Subject: Tracked robot with a water cannon

Hello,

We are a young company that equips the fire brigades of tank farms, warehouses and tunnels. Their crews still carry the cannon in by hand. We need a radio-controlled tracked robot that drags in a fire hose and aims a water cannon, with jet or fog. Three brigades are waiting to try the first ones; after that we expect to sell 60 a year.

It must pass 40 L/s at 8 bar, fed through one DN65 claw coupling with a 2½ inch BSP thread. The main line is proved at 12 bar. The jet should reach 50 m. With the tracks standing still it must aim 25° to either side and up to 65°, and carry a 2 kg plug-on foam tube.

It should drive at 1.2 m/s, climb a 25° ramp with the hose empty, pull 1,000 N of charged hose on the level and clear 60 mm between its tracks. A charge from the brigades' 48 V chargers must last 45 minutes of hard driving. Without the foam tube, limits are 750 mm wide, 1.3 m long with the barrel lowered, 900 mm high in any position, and 250 kg.

Expect 5 kW/m² of radiant heat for 20 minutes, knocks of 10 g and hosing down; the electrics need IP65. The operator must see the ground and the jet, also in the dark. If the radio drops out, it must stop within a second. A dead robot must be towable without power, and a brigade must be able to change a track with hand tools.

We can pay 15,000 euros each ex works, and 5,000 euros once for tooling. Our maker is a general metal shop with lathes, mills, sheet metal, welding and finishing. Its suppliers cast, forge, extrude, mould, print and make circuit boards.

Regards,
Purchasing

The designer's answer:

**1. What water and hose do to a light machine**

I plan for about 200 kg, or 1,962 N. The recoil is 40 kg/s × 40 m/s = 1.6 kN. It is worst with the barrel at its lowest, 30°: 1,386 N backward and 800 N down, through a pivot 442 mm high and 545 mm ahead of the last road wheels.
- Tipping: 1,386 N × 0.442 m = 613 N m. Against it stand 1,962 × 0.277 + 800 × 0.545 = 979 N m, with the mass centred.
- Sliding: 1,386 / 2,762 asks for a friction of 0.50.
- Brakes: 2 × 4 N m × 20 / 0.0856 m = 1.87 kN, which holds the recoil.

**2. One straight waterway, two equal swivels**

A stainless DN65 pipe, 76.1 × 3, runs through the middle of the tub. At 40 L/s its 70.1 mm bore carries 10.4 m/s, a velocity head of 0.54 bar. DN50 pipe would carry about 17 m/s and 1.5 bar, and every bend would lose in proportion.

The hose swivels 102° each way at the tail, so it trails instead of levering the robot round. The cannon slews on a second swivel with the same bearings and seals. Water at 12 bar lifts each with 4,536 mm² × 1.2 MPa = 5.4 kN, against the thrust bearing's static rating of 27 kN.

**3. A barrel whose recoil crosses the slew axis**

A side elbow for elevation would set the barrel at least one bend radius, 64 mm, off centre. The recoil would then twist the slew with 1.6 kN × 64 mm = 102 N m. I let the barrel rock on a hollow 88 mm ball with two 16 mm trunnions, so its line stays in the axis' plane. The worm gearmotor then needs to beat only friction and slope: it gives 20 × 62 / 22 = 56 N m before losses. The slew turns 30° each way.

A 1,000 N push rod lifts the barrel from 30 to 73°. Its shortest lever, at 73°, is 80 mm, so it gives 80 N m; barrel and foam tube need under 20 N m. Rod and worm lock themselves.

A fixed baffle makes fog, and a sleeve sliding 30 mm over it makes a jet. The gap round the baffle is π × 60.4 × 7.24 = 1,373 mm². If the water filled it, 40 L/s would need 29 m/s and 4.2 bar. But the stream narrows as it leaves the lip, and the waterway takes its share, so in jet 8 bar falls slightly short. Barrel and nozzle are hard-anodised aluminium.

**4. Motors along the tub**

At the 750 mm width limit the tub could be 448 mm wide inside. Two motors lying across, with brake and encoder, take 2 × 189 mm and leave 35 mm for each reducer. So each 880 W motor lies lengthwise behind a right-angle 20:1 reducer 100 mm wide.

At 150 rpm and an 85.6 mm pitch radius the tracks run 1.34 m/s. Two drives of 50 N m pull 1,168 N continuously, and 3.5 kN at their 150 N m peak. Track pull goes through two 6206 bearings in a bolted housing and not through the reducer. The outer one sees 1.75 kN × 78 / 43 = 3.2 kN, of a static 11.2 kN; the track's pretension, still to be set, adds to it.

**5. Wheels that share a stone**

Wheels fixed to the tub could leave half the weight, 981 N, on one pair. Three rocking bogies a side split that between two pairs. Each has two cranks on one pivot and a 22.5 N/mm spring between their upper arms. Pressed 8 mm, twelve cranks carry 12 × 180 N × 56 / 54 = 2.2 kN, so even a build of 228 kg does not sink below its design height. A polyurethane buffer ends the travel.

The tub's belly is 100 mm up; the bogie brackets, at 70 mm, are the lowest pieces between the tracks.

Wheels are aluminium, which does not burn. There are 24 road wheel discs in a robot. A die-casting mould would exceed the 5,000 euros, so they are turned.

**6. Dry middle, wet ends**

Sealing the whole hull would mean sealing round turret, hose and track drives. I seal only the bay between two bulkheads. Its lid squeezes a foam gasket from 6 to 4 mm, and a breather sits 280 mm above the ground. Bow and stern drain through the floor.

Two 48 V, 20 Ah packs flank the pipe. Above them a 4 mm aluminium plate carries drivers, converter and radios. Two 60 × 60 × 6 angles lead their heat into the tub's sides, each with 65 mm / (167 W/m K × 6 × 280 mm²) = 0.23 K/W. The control board sits on rubber.

Leads leave through glands and one sealed plug in the lid. The turret's loom has a loop for the slew, and the camera's leads pass a slip ring.

**7. Facing the fire**

Covers are 2 mm steel. A valve on the main pipe feeds four fan nozzles beside the hull, at most 4 × 4.9 mm² × 40 m/s = 0.8 L/s.

**8. Making**

- Tub, covers, brackets, cranks: S235, laser-cut, folded or welded, powder-coated. The tub's sides are 6 mm, which gives the brackets' M6 screws their thread.
- Waterway up to the barrel's ball: stainless, sawn and turned, with bought elbows. The swivels bolt to weld flanges, so no bearing seat or sealing face is machined after the tub is welded.
- Shafts, axles and gears: C45, turned, milled or hobbed, zinc-plated.
- Wheels, housings, barrel: 6061, turned and milled.
- Bought: tracks, geared motors, push rods, bearings, packs, drivers, radios, camera, lamps, valve, coupling.

**9. Assembly and service**

1. Weld the main line into the tub, prove it at 12 bar, coat the tub.
2. Fit spray valve and cable glands, then rollers, drives, idlers and bogies.
3. Fit bands and spray lines, then packs, heat bridges and electronics; close the bay.
4. Bolt on both swivels, built on the bench; add tail, deck plate and nose.
5. Fit push rod, ball socket, turret cover, barrel and nozzle.
6. Close the rear cover with its camera.
7. Lay on the tracks with the idlers slid 30 mm forward, then tension them.

**10. Check against the brief**

- Width 680 of 750 mm, height 785 of 900 mm (barrel at 73°, sleeve forward), length 1,169 of 1,300 mm (barrel at 30°, sleeve forward): met.
- Mass: estimated at 200 of 250 kg, perhaps a tenth more; to be weighed.
- Speed 1.34 m/s for the 1.2 asked: met by calculation.
- Ramp: 829 N leaves 339 N of continuous pull for rolling drag and the empty hose; both, and grip of over 0.47, to be tested.
- Hose: 1,000 N leaves 168 N for rolling drag, and more would need stronger motors; drag and grip of 0.51 to be tested. A charged hose on a ramp is beyond steady duty, and grip will limit it.
- Clearance 70 mm standing and 61 mm with the springs pressed to their buffers: met. A hard landing that crushes the buffers leaves 57 mm for a moment; to keep 60 mm even then, the brackets must end 3 mm higher.
- Charge: 1,920 Wh / 1,900 W = 60 minutes, before the motors' losses. The 45 minutes allow 2,560 W in all; to be tested.
- 40 L/s: narrowly missed in jet, where I expect about 38; fog should pass about 45. The first nozzle goes on a flow bench. Before release the stem must hold the baffle further forward, for a gap of at least 7.24 × 40 / 38 = 7.62 mm; the bench must settle the exact size, as the waterway's loss grows too, and the slower water may cost reach. The model still has the 7.24 mm gap.
- Reach of 50 m: to be tested.
- Aim: 30° each side and 73° up for 25° and 65° asked, met. Standing still against the full jet takes the grip of 0.50 worked out above, to be tested. The barrel cannot go below 30°, so a low, near fire needs fog or distance. Whether that will do is to be asked of the buyer; a lower jet needs a new push rod foot and more grip or less flow: at 10° the full recoil asks for a friction of 0.70 and begins to tip the robot.
- Foam tube: the push rod carries its 2 kg; its seat on the nozzle must be drawn to the brigades' tube, then tested.
- DN65 coupling: one, with 2½ inch BSP, met.
- Charging: a 48 V socket is fitted; the brigades must confirm that their chargers stop at 54.6 V, for 13 cells, before the match is tested.
- 12 bar: 1.2 × 76.1 / 6 = 15 MPa in the pipe, which yields near 200 MPa; every main line is tested.
- IP65, radiant heat, 10 g: to be tested. First the bay's temperature after 20 minutes must be worked out, also with an empty hose and so no spray.
- Sight: lamps and an infrared lamp serve the dark. Over the turret the camera sees the ground from about 0.7 m ahead of the tracks, beside the barrel; to be tried in driving. The camera tilts up 73°, as far as the barrel. A zoom pod reaching 160 mm behind the tilt axis would meet the base above 55°, and a steep jet would be seen only in part. So the zoom pod is no longer than the infrared pod, 98 mm behind the axis: its tail swings √(98² + 47²) = 109 mm deep and clears the base, 136 mm below, at every tilt. The tilt is met; the shorter lens may cost zoom.
- Radio loss: the controller halts all axes after 0.5 s and the brakes close; to be tested.
- Towing: a hexagon key through each side lifts the brake, and four eyes take shackles; met.
- Track change: about 54 mm of slack where the horns need 46; to be tried. A pack change is slower, as electronics plate and heat bridge come out first.
- Cost: not costed; quotes and shop hours must be summed against 15,000 euros, and the tracks' maker asked if their size needs a mould. Serving it are turned wheels without moulds, one crank for twelve places, equal bearings and seals in both swivels, and bought actuators and camera.

design.py (build123d, millimetres) builds the pieces and their assembly, and ends with product, the parts list, where each made piece names the folder of its shop programs. Part 1 of 5:

FILE: design.py
"""Tracked firefighting robot, 40 L/s: two rubber tracks on sprung bogies, a slewing monitor and a pan-tilt camera.

The nose points to -y, +x is the robot's left, the floor is z = 0.
"""

import math
from contextlib import contextmanager
from functools import cache

from build123d import *


SIDES = (1, -1)  # left, right
CUT = Mode.SUBTRACT
RUN, TIGHT = 0.05, 0.01  # play of a running fit, off the shaft; interference of a bearing in its seat
WHEEL_FIT = {6001: 0.015, 6205: 0.025}  # that interference in an aluminium wheel, which turns under its load and gets warm
PITCH = {3: 0.5, 4: 0.7, 5: 0.8, 6: 1, 8: 1.25, 10: 1.5, 12: 1.75, 16: 2}  # ISO coarse threads
CLEAR = {3: 3.4, 4: 4.5, 5: 5.5, 6: 6.6, 8: 9, 10: 11, 12: 13}
COUNTERBORE = {4: 8, 5: 10, 6: 11, 8: 14}
EDGE_BREAK = 0.4  # on the cut edges of tub, covers and bands that a hand meets


def sin(a): return math.sin(math.radians(a))
def cos(a): return math.cos(math.radians(a))
def tan(a): return math.tan(math.radians(a))
def angle(rise, run): return math.degrees(math.atan2(rise, run))


# Tracks
TRACK_X, TRACK_W, BELT, CLEAT_H, CLEAT_L, CLEATS = 281, 118, 8, 9, 22, 64
CORD = 3.1  # depth of the cords under the inner face
HORN_W, HORN_H, HORN_ROOT, HORN_TIP = 20, 18, 24, 4
TREAD_GROOVE_X, SAG_Z, SAG_R = 21, 275, 2500
END_Y, END_Z, END_D, NECK_D, HORN_WAY = 422, 205, 165, 112, 26

# Sprocket and its shaft
DRUM_IN, DRUM_OUT, SPROCKET_PCD, SPROCKET_CAP_D, SPROCKET_CAP_T = 235, 318, 84, 100, 4
TEETH, TOOTH_T, FLANK_R, TOOTH_TIP_R, HORN_PLAY, HORN_TIP_GAP = 15, HORN_W, 20, 2.5, 0.3, 0.5
INNER_PCD, HUB_D, HUB_END, DISH_D = 100, 50, 312, 140
HOUSING_D, HOUSING_T, HOUSING_PILOT, HOUSING_END, HOUSING_PCD = 120, 25, 72, 262, 92
SHAFT_IN, SHAFT_D, SHAFT_BEARINGS, SEAL_X, SEAL_D = 115, 30, (195, 238), 255, 42
KEYS = ((150, 25, 50), (288, 30, 36))  # DIN 6885 8 x 7: middle, shaft, length
REDUCER_D, REDUCER_W, REDUCER_NECK, DRIVE_RATIO = 110, 100, 70, 20
MOTOR_D, MOTOR_L, BRAKE_L, ENCODER_L, RELEASE_AT, RELEASE_HOLE = 90, 125, 42, 22, 30, 14

# Idler, its slide and the return rollers
IDLER_OUT, IDLER_PCD, IDLER_CAP_D = 327, 87, 46
IDLER_WEB, SLIDE, PAD_T, TENSION_L, TENSION_THREAD = 15, (-30, 12), 5, 80, 20
BLOCK_ENDS, BLOCK_W, BLOCK_T, TONGUE_W, TONGUE_T, CHEEK_T = (-20, 35), 50, 20, 24, 5, 5
IDLER_FLATS, ROLLER_FLATS = (27, 221, 234), (22, 198, 211)  # for a spanner: its size, and from where to where
CARRIER_D, TENSION_Z = 110, 220
ROLLER_Y, ROLLER_Z, ROLLER_D, ROLLER_IN, ROLLER_W, ROLLER_PCD, ROLLER_CAP_D, RETAINER_T = 223, 249, 66, 294, 28, 50, 37, 3

# Bogies
BOGIE_PITCH, PIVOT_Z, PIVOT_CAP_D = 223, 99, 45
WHEEL_D, WHEEL_W, WHEEL_Y, WHEEL_OFF, WHEEL_PCD = 84, 26, 54, 19, 40
WHEEL_Z = CLEAT_H + BELT + WHEEL_D / 2
CRANK_T, CRANK_KNEE, CRANK_BOSS, CRADLE = 15, (28, 48), 25, 20
ROCK = (-10, 18)  # down and up for the inner crank; further, a guide bolt could meet the next bogie
PIVOT_D, PIVOT_SHANK, PIVOT_PLUG, BUSH_D, BUSH_L, PIVOT_HUB_D, PIVOT_HUB_L = 30, 40, 28, 34, 16, 42, 24
TUBE_D, TUBE_HALF, WAIST_D, WAIST_BORE, WHEEL_SHIM = 38, 29, 24, 18, 1.5
FINGER_T, FINGER_REACH, EAR_W = 15, 38, 12
EYE_Y, EYE_Z, EYE_D, SWIVEL_HEAD, GUIDE_D, GUIDE_L, SEAT_T = 64, 155, 26, 20, 10, 160, 4
JOURNAL_D, EYE_BUSH, GUIDE_BUSH = 16, (18, 15), 12
SPRING_D, SPRING_WIRE, SPRING_L, SPRING_FREE, SPRING_COILS = 46, 5, 62, 70, 4
SEAT_PILOT, BUFFER_D, BUFFER_L, BUFFER_GIVE, REBOUND = 5, 25, 32, 8, 6
BRACKET_T, BRACKET_HALF = 10, 95
BRACKET_SCREWS = [(y, z) for z in (147, 121) for y in (-82, -28, 28, 82)]  # y from the pivot, z
CRANK_WHEEL, CRANK_EYE = Vector(WHEEL_Y, WHEEL_Z - PIVOT_Z), Vector(EYE_Y, EYE_Z - PIVOT_Z)
FREE_BUMP = SPRING_L - 2 * SEAT_PILOT - BUFFER_L
HANGING, ON_BUFFER, FULL_BUMP = (round(2 * (math.degrees(math.acos((EYE_Y + longer / 2) / CRANK_EYE.length)) - angle(CRANK_EYE.Y, EYE_Y)), 2)
                                 for longer in (REBOUND, -FREE_BUMP, -FREE_BUMP - BUFFER_GIVE))  # how far a bogie's cranks spread

# Tub
HALF, BELLY_Z, DECK_Z, SKIN = 195, 100, 334, 2
WALL, FLOOR_T, BULKHEAD_T = 6, 4, 4
INSIDE, RIM_Z = HALF - WALL, DECK_Z - SKIN
NOSE_Y, NOSE_Z, NOSE_LOW, GLACIS_Y, DECK_SEAM, DECK_GAP, DECK_END = -486, 247, 163, -360, -346, 1, -240
DECK_HOLE = 230  # round the slew unit
TAIL_Y, TAIL_Z, TAIL_LOW, TAIL_TOP = 498, 250, 172, (355, 320.5)
CHINE_Z, BELLY_Y, STERN_Y, BOW_TOP, STERN_TOP = 165, (-400, 410), 486, 210, 236
BULKHEAD_Y = (-100, 344)
FRAME_Z, FRAME_T, GASKET_T, GASKET_FITTED, LID_T = 316, 5, 6, 4, 3
DRAIN_D, VENT_X, VENT_Z, BAY_DRAIN_Z = 20, -95, 280, 115
TOW_HOLE, TOW_R, TOW_OUT = 14, 16, 11  # eyes for 10 mm shackles, under bow and stern
BAY_Y, BAY_OPEN, LID_LAP, LIP_HALF, LIP_REACH, LID_PLUG_AT, LID_PLUG_D = 117, (316, 390), 20, 70, 10, (120, 245), 60
GLACIS = angle(DECK_Z - NOSE_Z, GLACIS_Y - NOSE_Y)
TAIL_SLOPE = angle(TAIL_TOP[1] - TAIL_Z, TAIL_Y - TAIL_TOP[0])
BAND_T, BAND_LOW, BAND_TOP, BAND_GAP, BAND_END, BAND_PATCH = 3, 267, 336, (-74, -68), 354, (60, 44, 294)
BAND_SCREWS, PATCH_SCREW = ((-332, 284), (-215, 284), (18, 324), (268, 324)), (-88, BAND_PATCH[2])
CHEEK_SCREWS = ((372, 290), (410, 278))
NOSE_SCREW_X, NOSE_SCREW_Y, NOSE_RAIL = 184, (-302, -385, -459), (10, 4)
HOOD_X, HOOD_Z, HOOD_Y, HOOD_W, HOOD_H, LAMP_L = 107, 291, -474, 90, 60, 41
NOSE_SENSOR, TAIL_SENSOR, PANEL_HOLE = (32, 228), (67, 232), 19.2
GUARD_R, GUARD_Z = 61, (256, 328)

# Covers
ROOF_Z, ROOF_HALF, ROOF_Y, BACK_Y, ROOF_SLOPE = 460, 145, (89, 291), 350, 7.5
FLANK_LEAN, BACK_LEAN = angle(HALF - ROOF_HALF, ROOF_Z - DECK_Z), angle(BACK_Y - ROOF_Y[1], ROOF_Z - DECK_Z)
COVER_SCREW_Y, COVER_SCREW_X, COVER_SCREW_Z, COVER_RAIL = (-41, 84, 309), 122, 347, (22, 4)
HATCH_Y, HATCH_Z, HATCH_W, HATCH_H, HATCH_SCREW, LOCK_UP, HATCH_FRAME_T = 190, 403, 164, 86, (67, 36), 20, 4
METER_AT, METER_CUT, CHARGE_AT, CHARGE_SCREW = (-16, 396), (60, 28), (41, 398), 11.5
PANEL_GASKET_T, PANEL_GASKET_FITTED = 1, 0.8
BUTTON_Y, BUTTON_Z = (39, 1), 398
AERIAL_AT, AERIAL_H, BEACON_Y, BEACON_PCD = (130, -24), (110, 255), -80, 50
TURRET_R, TURRET_GAP, TURRET_Z, TURRET_FRONT, TURRET_LEAN, TURRET_FLOOR_T = 200, 4, 338, -355, 16, 4
SLOT_HALF, SLOT_END, TURRET_SCREW = 62, -192, (104, -205, 362)  # the screws: x in front, y at the sides, z

# Waterway: DN65 pipe, 76.1 x 3, with short-radius weld elbows
PIPE_D, PIPE_WALL, ELBOW_R = 76.1, 3, 64
PIPE_Z, SPRAY_TAP_Y, SPRAY_BOSS_L, SEAL_RING_T = 160, -125, 54, 1
PIPE_BORE, SOCKET_Z = PIPE_D - 2 * PIPE_WALL, PIPE_Z + ELBOW_R
INLET_Y, INLET_Z, INLET_TURN, INLET_SWING = 420, 388, -6, 102
INLET_RIM, INLET_LUG_W, INLET_LUG_T, INLET_LUG_R = 9, 18, 8, 54.5  # the swivel's stop
INLET_HOUSING_D, INLET_BASE_D, INLET_PCD, INLET_FOOT = 110, 140, 124, 7
HOSE_THREAD = (75.18, 2.309)  # G2 1/2
RISER_X, RISER_Y, RISER_Z, SPRAY_TUBE, SPRAY_WALL, STRAINER_Z = 209, (-132, 112), 178, 12, 2.5, 362
CLIP_Z, CLIP_FOOT, CLIP_REACH, TEE_THREAD, TEE_TAIL = 236, 4, 15, 8.5, 20.5  # the last two inside the tub

# Both swivels
SWIVEL_Z, SWIVEL_FLANGE_T, SWIVEL_BEARINGS, JOURNAL_Z, JOURNAL_SHOULDER = 240, 12, (263, 296), 241, 86
SEAL_BORE, SEAL_UP, SEAL_TOP, FACE_SEAL, WEEP_D, WEEP_Z = 76, 6, 254.5, (83, 92, 2.7), 4, 252

# Slew unit
SLEW_Y, SLEW_SWING, SLEW_STOP, STOP_R, STOP_PIN_D, STOP_PIN_L = -210, 30, 33, 96, 12, 28
STAND_Z, STAND_HALF, STAND_T, STAND_Y = SWIVEL_Z - SWIVEL_FLANGE_T, 80, 6, (-295, -138)
SLEW_HOUSING_D, SLEW_BASE_D, SLEW_PCD, SLEW_FOOT, GEAR_PCD = 114, 166, 146, 19, 102
MODULE, GEAR_TEETH, PINION_TEETH, GEAR_Z, GEAR_W, BACKLASH = 2, 62, 22, 309, 12, 0.1
PINION_Y = SLEW_Y - MODULE * (GEAR_TEETH + PINION_TEETH) / 2
MOTOR_PLATE_T, GEARBOX_H, GEARBOX_PILOT, GEARBOX_SCREWS = 10, 38, 30, ((20, -9), (20, -25))
GEARBOX_Z = SWIVEL_Z + SLEW_FOOT + MOTOR_PLATE_T
JUNCTION_AT = (115, -200)

# Barrel: s runs along it from the ball's centre
BALL_Y, BALL_Z, BALL_D = -268, 442, 88
ELEVATION, ELEVATION_RANGE, NECK_ANGLE = 48, (30, 73), 50
BEND_REACH = ELBOW_R * tan((90 - NECK_ANGLE) / 2)
BEND_Z = BALL_Z - (SLEW_Y - BALL_Y) * tan(NECK_ANGLE) - BEND_REACH
NECK_L = (SLEW_Y - BALL_Y) / cos(NECK_ANGLE) - BEND_REACH
BARREL_S, NOZZLE_S, NOZZLE_END, SLEEVE_S, SLEEVE_END, BAFFLE_S, BAFFLE_END = 50, 122, 304, 207, 314, 298.5, 320
BORE, UNION, UNION_L, UNION_SEAT, SPIDER_T = 58, (72, 2), 20, 22, 6  # M72 x 2 unions
UNION_THREAD, GASKET_D, GASKET_RECESS, SPIDER_D, SPIDER_BORE = 16.5, 68.6, 1.5, 62, 55
FOG_ANGLE = 60  # half the baffle's cone, which spreads the fog
NOZZLE_THROAT, BELL_D, BELL_R = 50, 64, 25
TRUNNION_KEY, TRUNNION_HEAD = 17, 5
TRUNNION_X, TRUNNION_D, TRUNNION_THREAD, TRUNNION_TIP, TRUNNION_TAP, TRUNNION_BUSH = 42, 16, (12, 1), 9.5, 11, (18, 6)
BALL_SEAL_S, SLEEVE_SEAL_S, SLEEVE_D, GUIDE_S, GUIDE_W, GUIDE_T = 14, 262, 78, (237.5, 289.5), 8, 1.5
FLUTES, FLUTE_D, FLUTE_DEPTH = 8, 16, 2.5
ARM_S, ARM_FLAT, SADDLE_T, ARM_T, ARM_SCREW_X, FORK, LIFT_EYE = 39, 42, 8, 10, 7, 12.4, (163, -83)
ARM_PAD, SADDLE_PLAY = 4, 0.3  # a pad thickens the arm's root, and lies in a channel of the saddle
FOOT_Y, FOOT_Z, FOOT_GAP, LUG_T, LUG_R = -322, 351, 13, 6, 8
LIFT_TUBE, LIFT_STROKE, ROD_EYE, ROD_MOTOR = 143, 75, 12, 30
SLEEVE_TURN, SLEEVE_ROD_R, SLEEVE_POSTS, SLEEVE_TRAVEL, SLEEVE_TUBE = -33, 70, (134, 260), (-2, 28), 92
POST_D, POST_SEATS = 16, (47, 52)  # the posts of the sleeve's rod, and the radii of their spot faces
BAFFLE_BOSS, BAFFLE_RECESS = (22, 2), (54, 1.5)  # key and height of the baffle's hexagon; diameter and depth of the recess round it

# Camera
CAMERA_Y, CAMERA_PLATE, CAMERA_PLATE_T, CAMERA_BOLT, DAMPER_H = 188, 138, 4, 58, 23
CAMERA_Z = ROOF_Z + 2 * CAMERA_PLATE_T + DAMPER_H
PEDESTAL_D, PEDESTAL_H, FLANGE_T, HEAD_D, HEAD_HALF, TILT_H, TILT = 132, 62, 7, 118, 68, 143, 54
POD_X, POD_W, POD_H, POD_FRONT, POD_BACK = 108, 75, 92, 60, -98
TILT_RANGE = (-90, ELEVATION_RANGE[1])  # as far up as the barrel; the pods are short enough to clear the flange at every tilt
WORM_WHEEL_D, WORM_D, WORM_OFF, PAN_WORM_H, WORM_RATIO = 40, 12, 26.2, 26, 50

# Sealed bay
RAIL_Y, RAIL_W, RAIL_T = (-62, 296), 24, 10
BATTERY_X, BATTERY, BATTERY_FOOT = 99, (114, 330, 122), 42
PILLAR_H, PILLAR_FLATS, MOUNT_H, PLATE_T, PLATE = 117, (13, 84, 97), 15, 4, (310, 382)
RAIL_TOP = BELLY_Z + FLOOR_T + RAIL_T
PLATE_TOP = RAIL_TOP + PILLAR_H + MOUNT_H + PLATE_T
BRIDGE_LEG, BRIDGE_T, BRIDGE_L, BRIDGE_Y = 60, 6, 280, 67  # the heat bridges end short of the rear rollers' nuts
BRIDGE_HOLES, WALL_STUD_UP, PLATE_STUD_IN, STUD_HOLE = (-128, -33, 33, 128), 35, 44, 8  # from a bridge's middle and from its heel
WALL_STUD_L, STUD_FLANGE, PLATE_STUD_L, STUD_WASHER = 16, (6.5, 0.8), 20, (15, 5.3, 2)  # M5
TIP_HOLES, TIP_HOLE_IN, TIP_HOLE_D = (-86.5, 0, 86.5), 42, 16  # room for the tips of the drivers' and the converter's outer screws
STANDOFF_D, STANDOFF_THREAD = 8, 5
BOARD, BOARD_AT, BOARD_HOLE, BOARD_LIFT, BOARD_T = (110, 130), (0, 25), (50, 60), 10, 1.6
GLAND_X, MOTOR_GLAND_X, GLAND_Z, REAR_GLAND_X, PLUG_Y, PLUG_SCREW = (-102, -68, -34, 0, 34, 68, 102), 140, 280, 95, 120, 46
BOARD_PLUGS = {  # the board's sockets
    "lamps": (-39, -56), "slew": (-24, -56), "nose sensors": (-6, -56), "valve": (10, -56), "turret": (30, -56),
    "left driver": (48, -10), "right driver": (-48, -10), "left pack": (48, 20), "right pack": (-48, 20),
    "supply": (-38, 56), "cover": (-19, 56), "contactor": (-3, 56), "tail sensors": (10, 56), "control radio": (25, 56), "video radio": (39, 56),
}
UNITS = {  # what is screwed to the electronics plate: its places, the size of its case, its screws about the middle
    "Motor driver": (((110, 22), (-110, 22)), (66, 120, 44), ((38, 45), (-38, 45), (38, -45), (-38, -45))),
    "Converter": (((-105, 150),), (70, 62, 26), ((41, 0), (-41, 0))),
    "Control radio": (((68, 152),), (42, 62, 22), ((0, 37), (0, -37))),
    "Video radio": (((122, 152),), (48, 62, 24), ((0, 37), (0, -37))),
    "Contactor": (((0, 175),), (46, 46, 50), ((29, 0), (-29, 0))),
    "Fuse holder": (((128, 245), (-128, 245)), (30, 56, 38), ((0, 34), (0, -34))),
    "Button fuse": (((-98, 222),), (14, 28, 18), ((0, 21), (0, -21))),
    "Charge diode": (((90, 222),), (22, 28, 18), ((0, 21), (0, -21))),
    "Minus bar": (((0, 262),), (150, 22, 38), ((81, 0), (-81, 0))),
}


# ---------------------------------------------------------------- features

def half_section(*corners):
    """A turned piece's outline from (diameter, z) corners; a third number chamfers the corner."""
    spots, points = [Vector(c[0] / 2, c[1]) for c in corners], []
    for k, corner in enumerate(corners):
        beside = (spots[k - 1], spots[(k + 1) % len(spots)])
        points += [spots[k] + (p - spots[k]).normalized() * corner[2] for p in beside] if len(corner) > 2 else [spots[k]]
    with BuildSketch(Plane.XZ) as sketch:
        Polygon(*[(p.X, p.Y) for p in points], align=None)
    return sketch.sketch


def turn(*corners, mode=Mode.ADD):
    revolve(half_section(*corners), Axis.Z, mode=mode)


def ring(outer, inner, z0, z1, edge=0.3):
    turn((inner, z0), (outer, z0, edge), (outer, z1, edge), (inner, z1))


def rod(d, z0, z1, mode=Mode.ADD):
    with Locations((0, 0, (z0 + z1) / 2)):
        Cylinder(d / 2, abs(z1 - z0), mode=mode)


def block(x0, x1, y0, y1, z0, z1, mode=Mode.ADD):
    with Locations(((x0 + x1) / 2, (y0 + y1) / 2, (z0 + z1) / 2)):
        Box(abs(x1 - x0), abs(y1 - y0), abs(z1 - z0), mode=mode)


def slab(width, length, radius, z0, z1, mode=Mode.ADD):
    """A block with rounded upright corners, about the present places."""
    with BuildSketch(Plane.XY.offset(z0)) as sketch:
        RectangleRounded(width, length, radius)
    add(Solid.extrude(sketch.sketch.face(), (0, 0, z1 - z0)), mode=mode)


def hexagon(across, z0, z1, mode=Mode.ADD):
    corners = [Vector(across / 2 / cos(30), 0, z0).rotate(Axis.Z, 60 * k) for k in range(6)]
    add(Solid.extrude(Face(Wire.make_polygon(corners)), (0, 0, z1 - z0)), mode=mode)


def flats(across, z0, z1):
    """Two flats, facing x, on a round piece."""
    for side in SIDES:
        block(side * across / 2, side * across, -across, across, z0, z1, CUT)


def drill(d, depth):
    """A hole along -z from the present places."""
    rod(d, -depth, 0, CUT)


def tap(size, depth):
    """A blind tapped hole along -z, drilled three pitches deeper than its thread."""
    core, floor = round(size - PITCH[size] + 0.01, 1), -depth - 3 * PITCH[size]
    outline = half_section((0, 0), (size, 0), (size, -depth), (core, -depth), (core, floor), (0, floor - core / 2 / tan(59)))
    add(Solid.revolve(outline.face(), 360, Axis.Z), mode=CUT)


def counterbore(size, sunk, depth):
    drill(COUNTERBORE[size], sunk)
    drill(CLEAR[size], depth)


def circle_of(pcd, count, z=0, start=0):
    """Places on a bolt circle."""
    return [Pos(pcd / 2 * cos(start + 360 * k / count), pcd / 2 * sin(start + 360 * k / count), z) for k in range(count)]


def corners_of(x, y, z=0):
    return [Pos(i * x, j * y, z) for j in (-1, 1) for i in SIDES]


def facing(origin, z_dir, x_dir=None):
    return Plane(origin, x_dir=x_dir, z_dir=z_dir).location


FLIP = Rot(0, 180, 0)


def panel(*corners):
    return Face(Wire.make_polygon(corners))


def fold(thickness, facets, bends, seams=(), radius=None):
    """Sheet metal behind the given outer facets: each pair in bends is joined by a bend, each in seams meets at a weld."""
    radius, normals, flats, zones = radius or thickness, [f.normal_at() for f in facets], list(facets), []
    for i, j in (*bends, *seams):
        lying = [e for e in facets[j].edges() if all(abs((e @ u - facets[i].center()).dot(normals[i])) < 1e-3 for u in (0, 0.5, 1))]
        spot, along, bent = lying[0] @ 0, normals[i].cross(normals[j]).normalized(), normals[i].get_angle(normals[j])
        inward = {k: (d := normals[k].cross(along)) * math.copysign(1, d.dot(facets[k].center() - spot)) for k in (i, j)}
        reach = -radius - thickness if normals[j].dot(inward[i]) < 0 else radius
        setback = abs(reach) * tan(bent / 2) if (i, j) in bends else thickness * sin(bent) + 0.15
        for k in (i, j) if (i, j) in bends else (j,):
            flats[k] = flats[k].split(Plane(spot + inward[k] * setback, z_dir=inward[k]), keep=Keep.TOP)
        if (i, j) in bends:
            zones.append((i, j, spot, along, bent, inward, reach, setback))
    solids = [Solid.extrude(flat, normal * -thickness) for flat, normal in zip(flats, normals)]
    for i, j, spot, along, bent, inward, reach, setback in zones:
        ends = [[(Vector(v) - spot).dot(along) for v in flats[k].vertices() if abs((Vector(v) - spot).dot(inward[k]) - setback) < 1e-3] for k in (i, j)]
        a, b = (spot + inward[i] * setback + along * u for u in (max(map(min, ends)), min(map(max, ends))))
        cut_edge = panel(a, b, b - normals[i] * thickness, a - normals[i] * thickness)
        solids.append(Solid.revolve(cut_edge, bent, Axis(a + normals[i] * reach, along)))
    add(solids)


def break_edges(part, size, where=lambda edge: True, openings=False):
    """Chamfers the cut edges round the broad faces of a sheet, on both its sides; a size of 0 leaves them as cut."""
    if size:
        broad = [face for face in part.faces().filter_by(GeomType.PLANE) if face.area > WALL / 2 * face.outer_wire().length]
        square = lambda edge, face: any(edge in other.edges() and abs(other.normal_at(edge @ 0.5).dot(face.normal_at())) < 0.1 for other in part.faces())
        rims = [edge for face in broad for edge in face.outer_wire().edges() if where(edge) and square(edge, face)]
        chamfer(rims + [edge for face in broad for wire in face.inner_wires() for edge in wire.edges() if openings], size)


def strip(corners, half):
    """Facets across x through (y, z) corners; the outside is on the left of the way, seen from +x."""
    return [panel((-half, *a), (half, *a), (half, *b), (-half, *b)) for a, b in zip(corners, corners[1:])]


def chain(count):
    return [(k, k + 1) for k in range(count)]


def spur_outline(teeth):
    """Involute teeth, 20 degrees, one of them on +x."""
    pitch = MODULE * teeth / 2
    base, root, tip = pitch * cos(20), pitch - 1.25 * MODULE, pitch + MODULE
    unrolled = lambda r: math.degrees(math.tan(a := math.acos(min(base / r, 1))) - a)
    half = lambda r: math.degrees((math.pi * MODULE / 2 - BACKLASH) / (2 * pitch)) + unrolled(pitch) - unrolled(r)
    radii = [max(base, root) + (tip - max(base, root)) * k / 2 for k in range(3)]
    at = lambda r, a: (r * cos(a), r * sin(a))
    with BuildSketch() as sketch:
        with BuildLine():
            for middle in (360 * k / teeth for k in range(teeth)):
                for way in SIDES:
                    ThreePointArc(*[at(r, middle + way * half(r)) for r in radii])
                    if base > root:
                        Line(at(root, middle + way * half(base)), at(base, middle + way * half(base)))
                Line(at(tip, middle - half(tip)), at(tip, middle + half(tip)))
                Line(at(root, middle + half(root)), at(root, middle + 360 / teeth - half(root)))
        make_face()
    return sketch.sketch


# ---------------------------------------------------------------- standard parts

BEARINGS = {3816: (80, 100, 15), 6001: (12, 28, 8), 6201: (12, 32, 10), 6205: (25, 52, 15), 6206: (30, 62, 16), 6805: (25, 37, 7), 6816: (80, 100, 10)}
HEADS = {  # head diameter, head height, key
    "ISO4762": {3: (5.5, 3, 2.5), 4: (7, 4, 3), 5: (8.5, 5, 4), 6: (10, 6, 5), 8: (13, 8, 6), 10: (16, 10, 8)},
    "ISO7380": {3: (5.7, 1.65, 2), 4: (7.6, 2.2, 2.5), 5: (9.5, 2.75, 3), 6: (10.5, 3.3, 4), 8: (14, 4.4, 5)},
    "DIN7984": {10: (16, 6, 7)},
}
NUTS = {3: (5.5, 2.4, 4), 5: (8, 4.7, 6.2), 8: (13, 6.8, 9.2), 10: (16, 8.4, 11.4), 12: (18, 10.8, 14.4), 16: (24, 14.8, 19.6)}  # key, height, with a nylon insert
SHOULDER_SCREWS = {6: (5, 9.5, 10, 4.5, 3)}  # ISO 7379: thread, its length, head, its height, key


@cache
def make_screw(standard, size, length):
    head, high, key = HEADS[standard][size]
    with BuildPart() as part:
        crown = [(head, high, high / 10)] if standard != "ISO7380" else [(head, 0.15 * high), (0.85 * head, 0.6 * high), (0.55 * head, high)]
        turn((0, -length), (size, -length, size / 10), (size, 0), (head, 0), *crown, (0, high))
        hexagon(key, 0.45 * high, high, CUT)
    return part.part


@cache
def make_shoulder_screw(d, length):
    thread, threaded, head, high, key = SHOULDER_SCREWS[d]
    with BuildPart() as part:
        turn((0, -length - threaded), (thread, -length - threaded, 0.5), (thread, -length), (d - RUN, -length), (d - RUN, 0), (head, 0), (head, high, 0.6), (0, high))
        hexagon(key, 0.45 * high, high, CUT)
    return part.part


@cache
def make_nut(size, across, high):
    with BuildPart() as part:
        hexagon(across, 0, high)
        rod(size, 0, high, CUT)
    return part.part


@cache
def make_lock_nut(size):
    across, body, high = NUTS[size]
    with BuildPart() as part:
        hexagon(across, 0, body)
        turn((0, body), (0.94 * across, body), (0.8 * across, high), (0, high))
        rod(size, 0, high, CUT)
    return part.part


@cache
def make_washer(outer, inner, thickness):
    with BuildPart() as part:
        rod(outer, 0, thickness)
        rod(inner, 0, thickness, CUT)
    return part.part


def make_inner_ring(number):
    bore, outside, width = BEARINGS[number]
    return make_washer(bore + 0.32 * (outside - bore), bore, width)


def make_outer_ring(number):
    bore, outside, width = BEARINGS[number]
    lip, race = bore + 0.32 * (outside - bore) + 0.1, outside - 0.32 * (outside - bore)
    with BuildPart() as part:
        turn((lip, 0.3), (race, 0.3), (race, 0), (outside, 0), (outside, width), (race, width), (race, width - 0.3), (lip, width - 0.3))
    return part.part


def make_o_ring(bore, cord):
    with BuildPart() as part:
        Torus((bore + cord) / 2, cord / 2)
    return part.part


def make_circlip(outer, groove, thickness):
    with BuildPart() as part:
        ring(outer, groove, 0, thickness, 0.1)
        block(0, outer, -1, 1, 0, thickness, CUT)
    return part.part


def make_key(width, high, length):
    """DIN 6885 A, lying along x on z = 0."""
    with BuildPart() as part:
        with BuildSketch():
            SlotOverall(length, width)
        extrude(amount=high)
    return part.part


def make_gland():
    with BuildPart() as part:
        turn((0, -8), (16, -8), (16, 0), (15.2, 0), (15.2, 5.5), (21.2, 5.5), (21.2, 19), (15.2, 25), (0, 25))
        hexagon(19, 0, 3.5)
        rod(10, -8, 25, CUT)
    return part.part


def make_motor_gland():
    """M25 x 1.5, for cables of 13 to 18."""
    with BuildPart() as part:
        turn((0, -9), (25, -9), (25, 0), (24, 0), (24, 8), (29, 8), (29, 23), (23, 29), (0, 29))
        hexagon(29, 0, 5)
        rod(17.5, -9, 29, CUT)
    return part.part


def make_vent():
    """M12 x 1.5; its membrane lets air pass, but no water."""
    with BuildPart() as part:
        turn((0, -8), (12, -8, 0.8), (12, 0), (16, 0), (16, 9, 1), (0, 9))
        hexagon(17, 0, 4)
        rod(6, -8, 3, CUT)
    return part.part


def make_set_screw(size, length):
    with BuildPart() as part:
        turn((0, -length), (size, -length, size / 10), (size, 0), (0, 0))
        hexagon(size / 2, -0.52 * size, 0, CUT)
    return part.part


def make_mount(d, high, size, stud, deep=10):
    """Rubber mount with a stud below and a thread above."""
    with BuildPart() as part:
        turn((0, -stud), (size, -stud, 0.5), (size, 0), (d, 0), (d, 2), (d - 3, high / 2), (d, high - 2), (d, high), (size, high), (size, high - deep), (0, high - deep))
    return part.part


def make_stud(size, length, flange=None):
    """A weld stud stands on its flange; a clinch stud's head lies flush in the metal."""
    with BuildPart() as part:
        turn((0, 0), (size, 0), (size, length, 0.6), (0, length))
        if flange:
            rod(flange[0], 0, flange[1])
    return part.part


# ---------------------------------------------------------------- tracks and their drives

def track_line(out):
    """The closed line that runs `out` outside the track's inner face, in y and z, from the front of the sprocket."""
    last = BOGIE_PITCH + WHEEL_Y
    wheels = [(-END_Y, END_Z, END_D / 2), (-last, WHEEL_Z, WHEEL_D / 2), (last, WHEEL_Z, WHEEL_D / 2), (END_Y, END_Z, END_D / 2),
              (ROLLER_Y, ROLLER_Z, ROLLER_D / 2), (0, SAG_Z + SAG_R, -SAG_R), (-ROLLER_Y, ROLLER_Z, ROLLER_D / 2)]
    wheels = [(Vector(0, y, z), r + out) for y, z, r in wheels]
    runs = []
    for (a, ra), (b, rb) in zip(wheels, wheels[1:] + wheels[:1]):
        normal = (b - a).normalized().rotate(Axis.X, -math.degrees(math.acos((ra - rb) / (b - a).length)))
        runs.append((a + normal * ra, b + normal * rb))
    front = wheels[0][0] - Vector(0, wheels[0][1], 0)
    edges = [Edge.make_tangent_arc(front, (0, 0, -1), runs[0][0])]
    for (a, b), then in zip(runs, [run[0] for run in runs[1:]] + [front]):
        edges += [Edge.make_line(a, b), Edge.make_tangent_arc(b, b - a, then)]
    return Wire(edges)


def make_track():
    """Endless corded rubber track with cross cleats and a middle row of drive horns."""
    cord, face = track_line(CORD), lambda out: Face(track_line(out))
    stations = [Plane(cord @ (k / CLEATS), x_dir=(1, 0, 0), z_dir=Vector(1, 0, 0).cross(cord % (k / CLEATS))) for k in range(CLEATS)]
    horn = panel(*[(-HORN_W / 2, y, z) for y, z in ((-HORN_ROOT / 2, 0), (HORN_ROOT / 2, 0), (HORN_ROOT / 2, CORD), (HORN_TIP / 2, CORD + HORN_H), (-HORN_TIP / 2, CORD + HORN_H), (-HORN_ROOT / 2, CORD))])
    with BuildPart() as part:
        with Locations(*stations):
            block(-TRACK_W / 2, TRACK_W / 2, -CLEAT_L / 2, CLEAT_L / 2, -BELT - CLEAT_H, 0)
        extrude(face(BELT), amount=TRACK_W / 2 - 2, both=True)
        extrude(face(BELT + CLEAT_H), amount=TRACK_W, both=True, mode=Mode.INTERSECT)
        extrude(face(0), amount=TRACK_W, both=True, mode=CUT)
        groove = face(2 * BELT + CLEAT_H) - face(BELT + CLEAT_H - 2.5)
        extrude([Pos(side * TREAD_GROOVE_X, 0, 0) * groove for side in SIDES], amount=2, both=True, mode=CUT)
        with Locations(*stations):
            add(Solid.extrude(horn, (HORN_W, 0, 0)))
    return part.part


TOOTH_IN, TOOTH_OUT = TRACK_X - TOOTH_T / 2, TRACK_X + TOOTH_T / 2
WAY_IN, WAY_OUT = TRACK_X - HORN_WAY / 2, TRACK_X + HORN_WAY / 2
HUB_IN = SHAFT_BEARINGS[1] + BEARINGS[6206][2]


def horn_pocket():
    """On +x. Its convex flanks bear on a horn just above its root, as a pinion's do on a rack, and its floor clears the tip as that swings in and out."""
    lean, pitch_r, floor = angle((HORN_ROOT - HORN_TIP) / 2, HORN_H), END_D / 2 + CORD, END_D / 2 - HORN_H - HORN_TIP_GAP
    normal, to_flank = Vector(-sin(lean), cos(lean)), (HORN_ROOT / 2 + CORD * tan(lean)) * cos(lean) + HORN_PLAY / 2
    centre = Vector(pitch_r, 0) + normal * (to_flank + FLANK_R)
    root = Vector((centre.length**2 - (floor - FLANK_R) ** 2) / (2 * (centre.X + FLANK_R - floor)), 0)
    blend, mouth = centre + (root - centre).normalized() * FLANK_R, centre - normal.rotate(Axis.Z, lean / 2) * FLANK_R
    with BuildSketch() as sketch:
        with BuildLine():
            RadiusArc(mouth, blend, FLANK_R)
            RadiusArc(blend, (floor, 0), floor - root.X)
            Polyline(mouth, (pitch_r, mouth.Y), (pitch_r, 0))
            mirror(about=Plane.XZ)
        make_face()
    return sketch.sketch


def make_sprocket():
    """As wide as the track's horns, which its pockets take"""
    with BuildPart() as part:
        with BuildSketch() as plate:
            Circle(END_D / 2)
            with PolarLocations(0, TEETH):
                add(horn_pocket(), mode=CUT)
            fillet([v for v in plate.vertices() if abs(Vector(v).length - END_D / 2) < 1e-3], TOOTH_TIP_R)
            Circle(HUB_D / 2 + 0.15, mode=CUT)
            with Locations(*circle_of(SPROCKET_PCD, 6), *circle_of(INNER_PCD, 3, start=30)):
                Circle(6 / 2, mode=CUT)
        extrude(amount=TOOTH_T)
    return part.part


def make_sprocket_hub():
    bore, flange, top = SHAFT_D + 0.02, TOOTH_OUT - HUB_IN, HUB_END - HUB_IN
    with BuildPart() as part:
        turn((bore, 0, 0.5), (SEAL_D, 0, 0.8), (SEAL_D, 11), (HUB_D, 11, 0.5), (HUB_D, flange), (SPROCKET_CAP_D, flange, 0.5),
             (SPROCKET_CAP_D, WAY_OUT - HUB_IN, 0.5), (HUB_D, WAY_OUT - HUB_IN), (HUB_D, top, 0.5), (bore, top, 0.5))
        block(0, SHAFT_D / 2 + 3.3, -4, 4, 0, top, CUT)  # DIN 6885 keyway
        with Locations(*circle_of(SPROCKET_PCD, 6, top)):
            drill(CLEAR[6], top)
    return part.part


def make_outer_drum():
    width = DRUM_OUT - WAY_OUT
    with BuildPart() as part:
        turn((HUB_D + 0.2, 0, 0.5), (END_D, 0, 2), (END_D, width, 2), (HUB_D + 0.2, width, 0.5))
        with Locations(*circle_of(SPROCKET_PCD, 6, width)):
            drill(CLEAR[6], width)
    return part.part


def make_inner_drum():
    """Dished on the side of the tub"""
    width, rim, room = TOOTH_IN - DRUM_IN, WAY_IN - DRUM_IN, HOUSING_END + 3 - DRUM_IN
    dish = width - 18.4
    with BuildPart() as part:
        turn((DISH_D, 0, 1), (END_D, 0, 2), (END_D, rim, 2), (NECK_D, rim), (NECK_D, width, 0.5), (HUB_D + 0.2, width, 0.5), (HUB_D + 0.2, room), (80, room), (80, dish, 1), (DISH_D, dish))
        with Locations(*circle_of(INNER_PCD, 3, width, 30)):
            drill(CLEAR[6], width)
    return part.part


def make_sprocket_cap():
    with BuildPart() as part:
        turn((46, 0, 0.5), (SPROCKET_CAP_D, 0), (SPROCKET_CAP_D, SPROCKET_CAP_T, 0.8), (60, SPROCKET_CAP_T), (58, 14, 2), (0, 14), (0, 10), (46, 10))
        with Locations(*circle_of(SPROCKET_PCD, 6, SPROCKET_CAP_T)):
            drill(CLEAR[6], SPROCKET_CAP_T)
    return part.part


def make_shaft_washer():
    with BuildPart() as part:
        ring(40, CLEAR[8], 0, 4, 0.5)
    return part.part


def make_drive_shaft():
    collar, seat, top = INSIDE + 1 - SHAFT_IN, SHAFT_BEARINGS[0] - SHAFT_IN, HUB_END - 0.5 - SHAFT_IN
    with BuildPart() as part:
        turn((0, 0), (25, 0, 1), (25, collar), (35, collar), (35, seat), (SHAFT_D, seat), (SHAFT_D, top, 1), (0, top))
        for middle, d, length in KEYS:
            with Locations(facing((d / 2 - 4, 0, middle - SHAFT_IN), (1, 0, 0), (0, 0, 1))):
                add(Solid.extrude(make_key(8, 7, length).faces().sort_by(Axis.Z)[0], (0, 0, 7)), mode=CUT)
        with Locations((0, 0, top)):
            tap(8, 19)
    return part.part


def make_bearing_housing():
    """Two 6206 bearings and a lip seal carry the track's pull past the reducer; z = 0 is the tub's side."""
    top, inner, outer = HOUSING_END - HALF, SHAFT_BEARINGS[0] + BEARINGS[6206][2] - HALF, SHAFT_BEARINGS[1] - HALF
    seat = BEARINGS[6206][1] - TIGHT
    with BuildPart() as part:
        turn((seat, -5, 0.8), (HOUSING_PILOT, -5, 0.8), (HOUSING_PILOT, 0), (HOUSING_D, 0, 0.5), (HOUSING_D, HOUSING_T, 1.5), (76, HOUSING_T),
             (76, top, 1), (seat, top, 0.8), (seat, outer), (54, outer), (54, inner), (seat, inner))
        with Locations(*circle_of(HOUSING_PCD, 4, HOUSING_T, 45)):
            counterbore(8, 9, HOUSING_T)
    return part.part


def make_shaft_spacer():
    with BuildPart() as part:
        ring(38, SHAFT_D + 0.2, 0, SHAFT_BEARINGS[1] - SHAFT_BEARINGS[0] - BEARINGS[6206][2])
    return part.part


def make_lip_seal():
    with BuildPart() as part:
        turn((SEAL_D - 0.4, 1), (SEAL_D + 3, 0.5), (SEAL_D + 5, 5), (58, 5), (58, 0), (62, 0), (62, 7), (SEAL_D + 2, 7))
    return part.part


def make_reducer_case():
    """Right-angle hypoid reducer; z = 0 is its mounting face, the motor lies toward +x"""
    with BuildPart() as part:
        rod(REDUCER_D, -REDUCER_W, 0)
        block(0, REDUCER_NECK, -MOTOR_D / 2, MOTOR_D / 2, -REDUCER_W / 2 - MOTOR_D / 2, -REDUCER_W / 2 + MOTOR_D / 2)
        rod(40, -REDUCER_W + 4, 0, CUT)
        rod(94, -REDUCER_W / 2 - 15, -REDUCER_W / 2 + 15, CUT)
        with Locations(facing((0, 0, -REDUCER_W / 2), (1, 0, 0))):
            rod(30, 0, REDUCER_NECK, CUT)
        with Locations(*circle_of(HOUSING_PCD, 4, 0, 45)):
            drill(8, 16)
    return part.part


def make_reducer_output():
    """Crown wheel on the hollow shaft"""
    with BuildPart() as part:
        rod(40 - RUN, -REDUCER_W + 4.1, -0.5)
        rod(90, -REDUCER_W / 2 - 14.9, -REDUCER_W / 2 + 14.9)
        rod(25.02, -REDUCER_W, 0, CUT)
        block(0, 25 / 2 + 3.3, -4, 4, -REDUCER_W, 0, CUT)
    return part.part


MOTOR_PLUG = (MOTOR_L - 20, GLAND_Z - END_Z)  # along the motor and above its axis


def make_motor_stator():
    with BuildPart() as part:
        slab(MOTOR_D, MOTOR_D, 8, 0, 12)
        rod(MOTOR_D, 12, MOTOR_L)
        block(-18, 18, 40, MOTOR_PLUG[1] + 11, MOTOR_PLUG[0] - 40, MOTOR_PLUG[0])
        rod(48, 14, MOTOR_L - 14, CUT)
        rod(14, 0, MOTOR_L, CUT)
    return part.part


def make_motor_rotor():
    """Magnet rotor, with the reducer's pinion on its nose and the brake disc on its tail"""
    with BuildPart() as part:
        rod(14 - RUN, -0.1, MOTOR_L + BRAKE_L + 10)
        rod(24, 45.5 - REDUCER_NECK, -0.1)
        rod(47, 14.1, MOTOR_L - 14.1)
        rod(64, MOTOR_L + 6, MOTOR_L + 11)
    return part.part


def make_brake():
    """A quarter turn of the hexagon socket on +x lifts it, and it stays lifted until that is turned back"""
    with BuildPart() as part:
        turn((16, 0), (84, 0), (84, BRAKE_L, 2), (16, BRAKE_L), (16, 11.2), (68, 11.2), (68, 5.8), (16, 5.8))
        with Locations(facing((0, 0, RELEASE_AT), (1, 0, 0))):
            rod(RELEASE_HOLE, 40, 48)
            hexagon(6, 42, 48, CUT)
    return part.part


def make_encoder():
    with BuildPart() as part:
        turn((15, 0), (58, 0), (58, ENCODER_L, 2), (0, ENCODER_L), (0, 12), (15, 12))
    return part.part


# ---------------------------------------------------------------- idlers and return rollers

IDLER_SEAT = (TRACK_X - BEARINGS[6205][2], TRACK_X + BEARINGS[6205][2])
TENSION_X, IDLER_AXLE_IN = INSIDE - BLOCK_T / 2, INSIDE - BLOCK_T - 21
TENSION_HOLES = [facing((BLOCK_ENDS[1], side * (TENSION_Z - END_Z), BLOCK_T / 2), (1, 0, 0)) for side in SIDES]
BLOCK_L, BLOCK_MIDDLE = BLOCK_ENDS[1] - BLOCK_ENDS[0], sum(BLOCK_ENDS) / 2


def make_inner_idler():
    """Dished on the side of the tub, and centred on the inner bearing"""
    width, seat, bore = WAY_IN - DRUM_IN, IDLER_SEAT[0] - DRUM_IN, BEARINGS[6205][1]
    with BuildPart() as part:
        turn((DISH_D, 0, 1), (END_D, 0, 2), (END_D, width, 2), (bore, width, 0.3), (bore, seat), (44, seat), (44, width - IDLER_WEB, 0.5), (DISH_D, width - IDLER_WEB))
        with Locations(*circle_of(IDLER_PCD, 6, width)):
            drill(6, IDLER_WEB)
    return part.part


def make_outer_idler():
    """Both bearings are pressed into it."""
    width, seat, bore = IDLER_OUT - WAY_IN, IDLER_SEAT[1] - WAY_IN, BEARINGS[6205][1] - WHEEL_FIT[6205]
    with BuildPart() as part:
        turn((bore, 0, 0.5), (NECK_D, 0, 0.5), (NECK_D, HORN_WAY), (END_D, HORN_WAY, 2), (END_D, width, 2), (44, width, 0.5), (44, seat), (bore, seat))
        with Locations(*circle_of(IDLER_PCD, 6, width)):
            drill(13, 8.6)
            drill(CLEAR[6], width)
    return part.part

def make_idler_axle():
    """Turned by its flats, from outside, it clamps the tub's side between carrier and block"""
    shoulder, seat, top = HALF + HOUSING_T - IDLER_AXLE_IN, IDLER_SEAT[0] - IDLER_AXLE_IN, IDLER_SEAT[1] - 0.5 - IDLER_AXLE_IN
    with BuildPart() as part:
        turn((0, 0), (16, 0, 1.5), (16, shoulder), (32, shoulder), (32, seat), (25, seat), (25, top, 0.8), (0, top))
        flats(IDLER_FLATS[0], *[x - IDLER_AXLE_IN for x in IDLER_FLATS[1:]])
        with Locations((0, 0, top)):
            tap(8, 16)
    return part.part


def make_idler_cap():
    under = IDLER_OUT + 0.5 - IDLER_SEAT[1]
    with BuildPart() as part:
        turn((CLEAR[8], 0), (32, 0, 0.5), (32, under), (IDLER_CAP_D, under), (IDLER_CAP_D, under + 4.5, 1), (CLEAR[8], under + 4.5))
    return part.part


def make_idler_carrier():
    """Covers the slot in the tub's side, which is z = 0."""
    with BuildPart() as part:
        turn((16.1, 0, 0.5), (CARRIER_D, 0, 0.5), (CARRIER_D, HOUSING_T, 1.5), (16.1, HOUSING_T, 0.5))
    return part.part


def make_tension_block():
    """Its tongue runs in the slot of the tub's side and is lower than that is thick. Two cheeks hold the axle's nut; a hole for the screw on each side suits both tracks"""
    with BuildPart() as part:
        block(*BLOCK_ENDS, -BLOCK_W / 2, BLOCK_W / 2, -CHEEK_T, BLOCK_T)
        block(*BLOCK_ENDS, -NUTS[16][0] / 2 - 0.2, NUTS[16][0] / 2 + 0.2, -CHEEK_T, 0, CUT)
        with BuildSketch(Plane.XY.offset(BLOCK_T)):
            with Locations((BLOCK_MIDDLE, 0)):
                SlotOverall(BLOCK_L - 1, TONGUE_W)
        extrude(amount=TONGUE_T)
        rod(16.5, 0, BLOCK_T + TONGUE_T, CUT)
        with Locations(*TENSION_HOLES):
            drill(10, TENSION_THREAD)
            rod(10.5, -BLOCK_L, -TENSION_THREAD, CUT)
    return part.part


def make_thrust_pad():
    """Leads the tension screw's pull into the tub's side"""
    with BuildPart() as part:
        slab(2 * (HALF - 2 - TENSION_X), 28, 3, 0, PAD_T)
        rod(10.4, 0, PAD_T, CUT)
    return part.part


ROLLER_OUT = ROLLER_IN + ROLLER_W
ROLLER_SEAT = ROLLER_OUT - 2 * BEARINGS[6001][2]


def make_roller():
    seat, bore = ROLLER_SEAT - ROLLER_IN, BEARINGS[6001][1] - WHEEL_FIT[6001]
    with BuildPart() as part:
        turn((20, 0, 0.5), (ROLLER_D, 0, 2), (ROLLER_D, ROLLER_W, 1), (bore, ROLLER_W, 0.5), (bore, seat), (20, seat))
        with Locations(*circle_of(ROLLER_PCD, 6, ROLLER_W)):
            tap(3, 8)
    return part.part


def make_roller_retainer():
    with BuildPart() as part:
        with BuildSketch():
            Circle(ROLLER_D / 2 - 2)
            Circle(11, mode=CUT)
            with Locations(*circle_of(ROLLER_PCD, 6)):
                Circle(CLEAR[3] / 2, mode=CUT)
        extrude(amount=RETAINER_T)
    return part.part


def make_roller_axle():
    """Slim where the horns pass over it; z = 0 is the tub's side."""
    neck, seat, top = WAY_IN - 2 - HALF, ROLLER_SEAT - HALF, ROLLER_OUT - 0.5 - HALF
    with BuildPart() as part:
        turn((0, -22), (12, -22, 1.2), (12, 0), (25, 0), (25, neck - 8), (16, neck), (16, seat), (12, seat), (12, top, 0.5), (0, top))
        flats(ROLLER_FLATS[0], *[x - HALF for x in ROLLER_FLATS[1:]])
        with Locations((0, 0, top)):
            tap(5, 10)
    return part.part


def make_roller_cap():
    with BuildPart() as part:
        turn((CLEAR[5], 0), (16, 0, 0.3), (16, RETAINER_T + 0.5), (ROLLER_CAP_D, RETAINER_T + 0.5), (ROLLER_CAP_D, RETAINER_T + 4, 1), (CLEAR[5], RETAINER_T + 4))
    return part.part


# ---------------------------------------------------------------- bogies

LONG_BUSH_L, BUSH_SEAT = BUSH_L + PIVOT_HUB_L, BUSH_D - 0.04
PIVOT_IN, PIVOT_OUT = TRACK_X - LONG_BUSH_L - 0.1, TRACK_X + BUSH_L + 0.1
CRANK_FACE = BUSH_L / 2 + CRANK_T / 2  # from the track's middle to the far face of either crank
GUIDE_X, EYE_SEAT, EYE_BOSS_L = PIVOT_OUT + SWIVEL_HEAD / 2, EYE_BUSH[0] - 0.03, BUSH_L
CLIP_X = TRACK_X - BUSH_L - 0.2  # the face of a swivel's circlip
WHEEL_FLANGE, WHEEL_FLANGE_T, AXLE_END = 50, 6, -40
WHEEL_WEB, WHEEL_SEAT = TUBE_HALF + WHEEL_SHIM, TUBE_HALF - BEARINGS[6201][2]  # from the track's middle to the wheels' webs, and to their bearings


def make_bogie_bracket():
    low, high = BRACKET_SCREWS[-1][1] - 11 - PIVOT_Z, BRACKET_SCREWS[0][1] + 11 - PIVOT_Z
    with BuildPart() as part:
        with BuildSketch() as plate:
            Polygon((-BRACKET_HALF, high), (-BRACKET_HALF, low), (-50, low), (-20, -29), (20, -29), (50, low), (BRACKET_HALF, low), (BRACKET_HALF, high), align=None)
            fillet(plate.vertices(), 8)
            Circle(PIVOT_PLUG / 2 + 0.15, mode=CUT)
            with Locations(*[(y, z - PIVOT_Z) for y, z in BRACKET_SCREWS]):
                Circle(7 / 2, mode=CUT)
        extrude(amount=BRACKET_T)
    return part.part


def make_pivot_pin():
    """z = 0 is the bracket's face."""
    shoulder, top = PIVOT_IN - HALF - BRACKET_T, PIVOT_OUT - HALF - BRACKET_T
    with BuildPart() as part:
        turn((0, 1 - BRACKET_T), (PIVOT_PLUG, 1 - BRACKET_T, 0.8), (PIVOT_PLUG, 0), (PIVOT_SHANK, 0), (PIVOT_SHANK, shoulder), (PIVOT_D - RUN, shoulder), (PIVOT_D - RUN, top, 0.8), (0, top))
        with Locations((0, 0, top)):
            tap(8, 13)
    return part.part


def make_stop_finger():
    """A gusset on top of the pivot's pin, which ends between the ears of the hub; x runs out from the bracket, y up from the pivot"""
    root, end, under = PIVOT_IN - 5 - HALF - BRACKET_T, TRACK_X - CRANK_FACE - 6 - HALF - BRACKET_T, PIVOT_HUB_D / 2 + 1.5
    with BuildPart() as part:
        with BuildSketch():
            Polygon((0, PIVOT_SHANK / 2), (root, PIVOT_SHANK / 2), (root + 3.5, under), (end, under), (end, FINGER_REACH), (0, FINGER_REACH + 10), align=None)
        extrude(amount=FINGER_T)
    return part.part


def make_pivot_cap():
    with BuildPart() as part:
        turn((CLEAR[8], 0), (PIVOT_CAP_D, 0, 0.3), (PIVOT_CAP_D, 3.5, 1), (30, 3.5), (27, 5), (CLEAR[8], 5))
    return part.part


def make_crank():
    """Bell crank: the waist of the wheels' tube in a cradle below, the spring's swivel above; the same piece faces either way."""
    lobes = [(Vector(0, 0), CRANK_BOSS), (CRANK_WHEEL, TUBE_D / 2 + 3), (CRANK_EYE, EYE_D / 2 + 3), (Vector(CRANK_KNEE), -20)]
    with BuildPart() as part:
        with BuildSketch():
            flanks = []
            for (a, ra), (b, rb) in zip(lobes, lobes[1:] + lobes[:1]):
                normal = (b - a).normalized().rotate(Axis.Z, -math.degrees(math.acos((ra - rb) / (b - a).length)))
                flanks.append((a + normal * ra, b + normal * rb))
            with BuildLine():
                for (a, b), (then, _) in zip(flanks, flanks[1:] + flanks[:1]):
                    Line(a, b)
                    TangentArc(b, then, tangent=b - a)
            make_face()
            Circle(BUSH_SEAT / 2, mode=CUT)
            with Locations(CRANK_WHEEL):
                Rectangle(2 * TUBE_D, TUBE_D, rotation=CRADLE, align=(Align.CENTER, Align.MAX), mode=CUT)
                Circle(WAIST_D / 2 + 0.15, mode=CUT)
            with Locations(CRANK_EYE):
                Circle(EYE_SEAT / 2, mode=CUT)
        extrude(amount=CRANK_T / 2, both=True)
    return part.part


def make_pivot_hub():
    """Lengthens the inner crank's bearing, as its spring acts far outside its plane. Its two ears meet the stop finger when the bogie has rocked its full way"""
    with BuildPart() as part:
        with BuildSketch() as plate:
            Circle(PIVOT_HUB_D / 2)
            for side, end in zip(SIDES, ROCK):
                with Locations(Rot(0, 0, end) * Pos(side * (FINGER_T + EAR_W) / 2, 0)):
                    Rectangle(EAR_W, FINGER_REACH - 2, align=(Align.CENTER, Align.MIN))
            fillet([v for v in plate.vertices() if Vector(v).length > FINGER_REACH - 2], 2)
            Circle(BUSH_SEAT / 2, mode=CUT)
        extrude(amount=PIVOT_HUB_L)
    return part.part


def make_eye_boss():
    """Widens a crank's eye to the width of both cranks"""
    with BuildPart() as part:
        turn((EYE_SEAT, 0, 0.5), (EYE_D, 0, 0.5), (EYE_D, EYE_BOSS_L), (EYE_SEAT, EYE_BOSS_L))
    return part.part


def make_wheel_tube():
    """Holds a bearing inside each wheel of a pair; its waist stands 12 clear of the horns; z = 0 is the track's middle"""
    seat = BEARINGS[6201][1] - TIGHT
    half = ((WAIST_D, CRANK_FACE), (TUBE_D, CRANK_FACE), (TUBE_D, TUBE_HALF, 0.5), (seat, TUBE_HALF, 0.5), (seat, WHEEL_SEAT), (28, WHEEL_SEAT), (28, WHEEL_SEAT - 0.8), (WAIST_BORE, WHEEL_SEAT - 0.8))
    with BuildPart() as part:
        turn(*half, *[(d, -z, *chamfer) for d, z, *chamfer in half[::-1]])
    return part.part


def make_wheel_axle():
    """Turns with its wheels; z = 0 is the track's middle"""
    top = WHEEL_WEB + WHEEL_FLANGE_T
    with BuildPart() as part:
        turn((0, AXLE_END), (12, AXLE_END, 0.5), (12, TUBE_HALF), (17, TUBE_HALF), (17, WHEEL_WEB), (WHEEL_FLANGE, WHEEL_WEB, 0.3), (WHEEL_FLANGE, top, 0.5), (0, top))
        with Locations(Pos(0, 0, AXLE_END) * FLIP):
            tap(6, 12)
        with Locations(*circle_of(WHEEL_PCD, 6, top)):
            drill(4, WHEEL_FLANGE_T)
    return part.part


def make_road_wheel():
    web = WHEEL_WEB + WHEEL_FLANGE_T - WHEEL_OFF
    with BuildPart() as part:
        turn((0, web), (WHEEL_FLANGE + 0.1, web), (WHEEL_FLANGE + 0.1, 0, 0.5), (WHEEL_D, 0, 2), (WHEEL_D, WHEEL_W, 2), (61, WHEEL_W), (58, WHEEL_W - 1.5), (0, WHEEL_W - 1.5))
        with Locations(*circle_of(WHEEL_PCD, 6, WHEEL_W)):
            counterbore(4, 5.5, WHEEL_W)
    return part.part


def make_inner_road_wheel():
    """Its screw clamps it, the shim, the bearings and their spacer, 0.5 beyond the axle's end."""
    seat, web = WHEEL_W + WHEEL_OFF + AXLE_END - 0.5, WHEEL_W + WHEEL_OFF - WHEEL_WEB
    with BuildPart() as part:
        turn((26, 0, 0.5), (WHEEL_D, 0, 2), (WHEEL_D, WHEEL_W, 2), (WHEEL_FLANGE, WHEEL_W, 0.5), (WHEEL_FLANGE, web), (12, web), (12, seat), (26, seat))
    return part.part


def make_wheel_spacer():
    """Between the inner rings of a wheel's bearings"""
    with BuildPart() as part:
        ring(WAIST_BORE - 1.5, 12.2, -WHEEL_SEAT, WHEEL_SEAT)
    return part.part


def swivel(hole):
    """Turns in a crank's eye; the guide bolt crosses its head along x, at z = 0."""
    neck, groove = -SWIVEL_HEAD / 2, CLIP_X - GUIDE_X
    with BuildPart() as part:
        turn((0, groove - 3.5), (JOURNAL_D - RUN, groove - 3.5, 0.8), (JOURNAL_D - RUN, groove - 1.1), (15.2, groove - 1.1), (15.2, groove), (JOURNAL_D - RUN, groove),
             (JOURNAL_D - RUN, neck), (EYE_D, neck), (EYE_D, -neck, 1), (0, -neck))
        flats(SWIVEL_HEAD, neck, -neck)
        Cylinder(hole / 2, EYE_D, rotation=(0, 90, 0), mode=CUT)
    return part.part


def make_fixed_swivel():
    """The guide bolt is screwed through it, and a nut locks it."""
    return swivel(GUIDE_D)


def make_sliding_swivel():
    """Slides on the guide bolt, whose head stops it before the spring goes slack."""
    return swivel(GUIDE_BUSH)


def make_guide_bolt():
    with BuildPart() as part:
        turn((0, -GUIDE_L), (GUIDE_D, -GUIDE_L, 1), (GUIDE_D, 32 - GUIDE_L), (GUIDE_D - RUN, 32 - GUIDE_L), (GUIDE_D - RUN, 0), (0, 0))
        hexagon(16, 0, 6.4)
    return part.part


def make_spring_seat():
    """Its hub bears on a swivel, its pilot on the buffer; z = 0 bears the spring."""
    bore, hub, pilot = GUIDE_D + 0.3, SPRING_L / 2 + SWIVEL_HEAD / 2 - EYE_Y, SPRING_D - 2 * SPRING_WIRE - 1
    with BuildPart() as part:
        turn((bore, hub), (16, hub, 0.5), (16, -SEAT_T), (SPRING_D - 1, -SEAT_T, 0.5), (SPRING_D - 1, 0, 0.3), (pilot, 0), (pilot, SEAT_PILOT, 1), (bore, SEAT_PILOT))
    return part.part


def make_spring():
    return make_washer(SPRING_D, SPRING_D - 2 * SPRING_WIRE, SPRING_L)


# ---------------------------------------------------------------- tub

def glacis_z(y, under=0):
    return NOSE_Z + (y - NOSE_Y) * tan(GLACIS) - under / cos(GLACIS)


def glacis_y(z, under=0):
    return NOSE_Y + (z - glacis_z(NOSE_Y, under)) / tan(GLACIS)


def tail_z(y, under=0):
    return TAIL_Z + (TAIL_Y - y) * tan(TAIL_SLOPE) - under / cos(TAIL_SLOPE)


def on_nose(x, y):
    return Pos(x, y, DECK_Z) if y > GLACIS_Y else Pos(x, y, glacis_z(y)) * Rot(GLACIS, 0, 0)


def on_flank(side, y=0, z=DECK_Z):
    return facing((side * (HALF - (z - DECK_Z) * tan(FLANK_LEAN)), y, z), (side * cos(FLANK_LEAN), 0, sin(FLANK_LEAN)), (0, side, 0))


def on_back(x=0, z=DECK_Z):
    return facing((x, BACK_Y - (z - DECK_Z) * tan(BACK_LEAN), z), (0, cos(BACK_LEAN), sin(BACK_LEAN)), (-1, 0, 0))


def on_front(x=0, z=TURRET_Z):
    return facing((x, TURRET_FRONT + (z - TURRET_Z) * tan(TURRET_LEAN), z), (0, -cos(TURRET_LEAN), sin(TURRET_LEAN)), (1, 0, 0))


def on_slope(x=0, y=ROOF_Y[0]):
    return Pos(x, y, ROOF_Z + (y - ROOF_Y[0]) * tan(ROOF_SLOPE)) * Rot(ROOF_SLOPE, 0, 0)
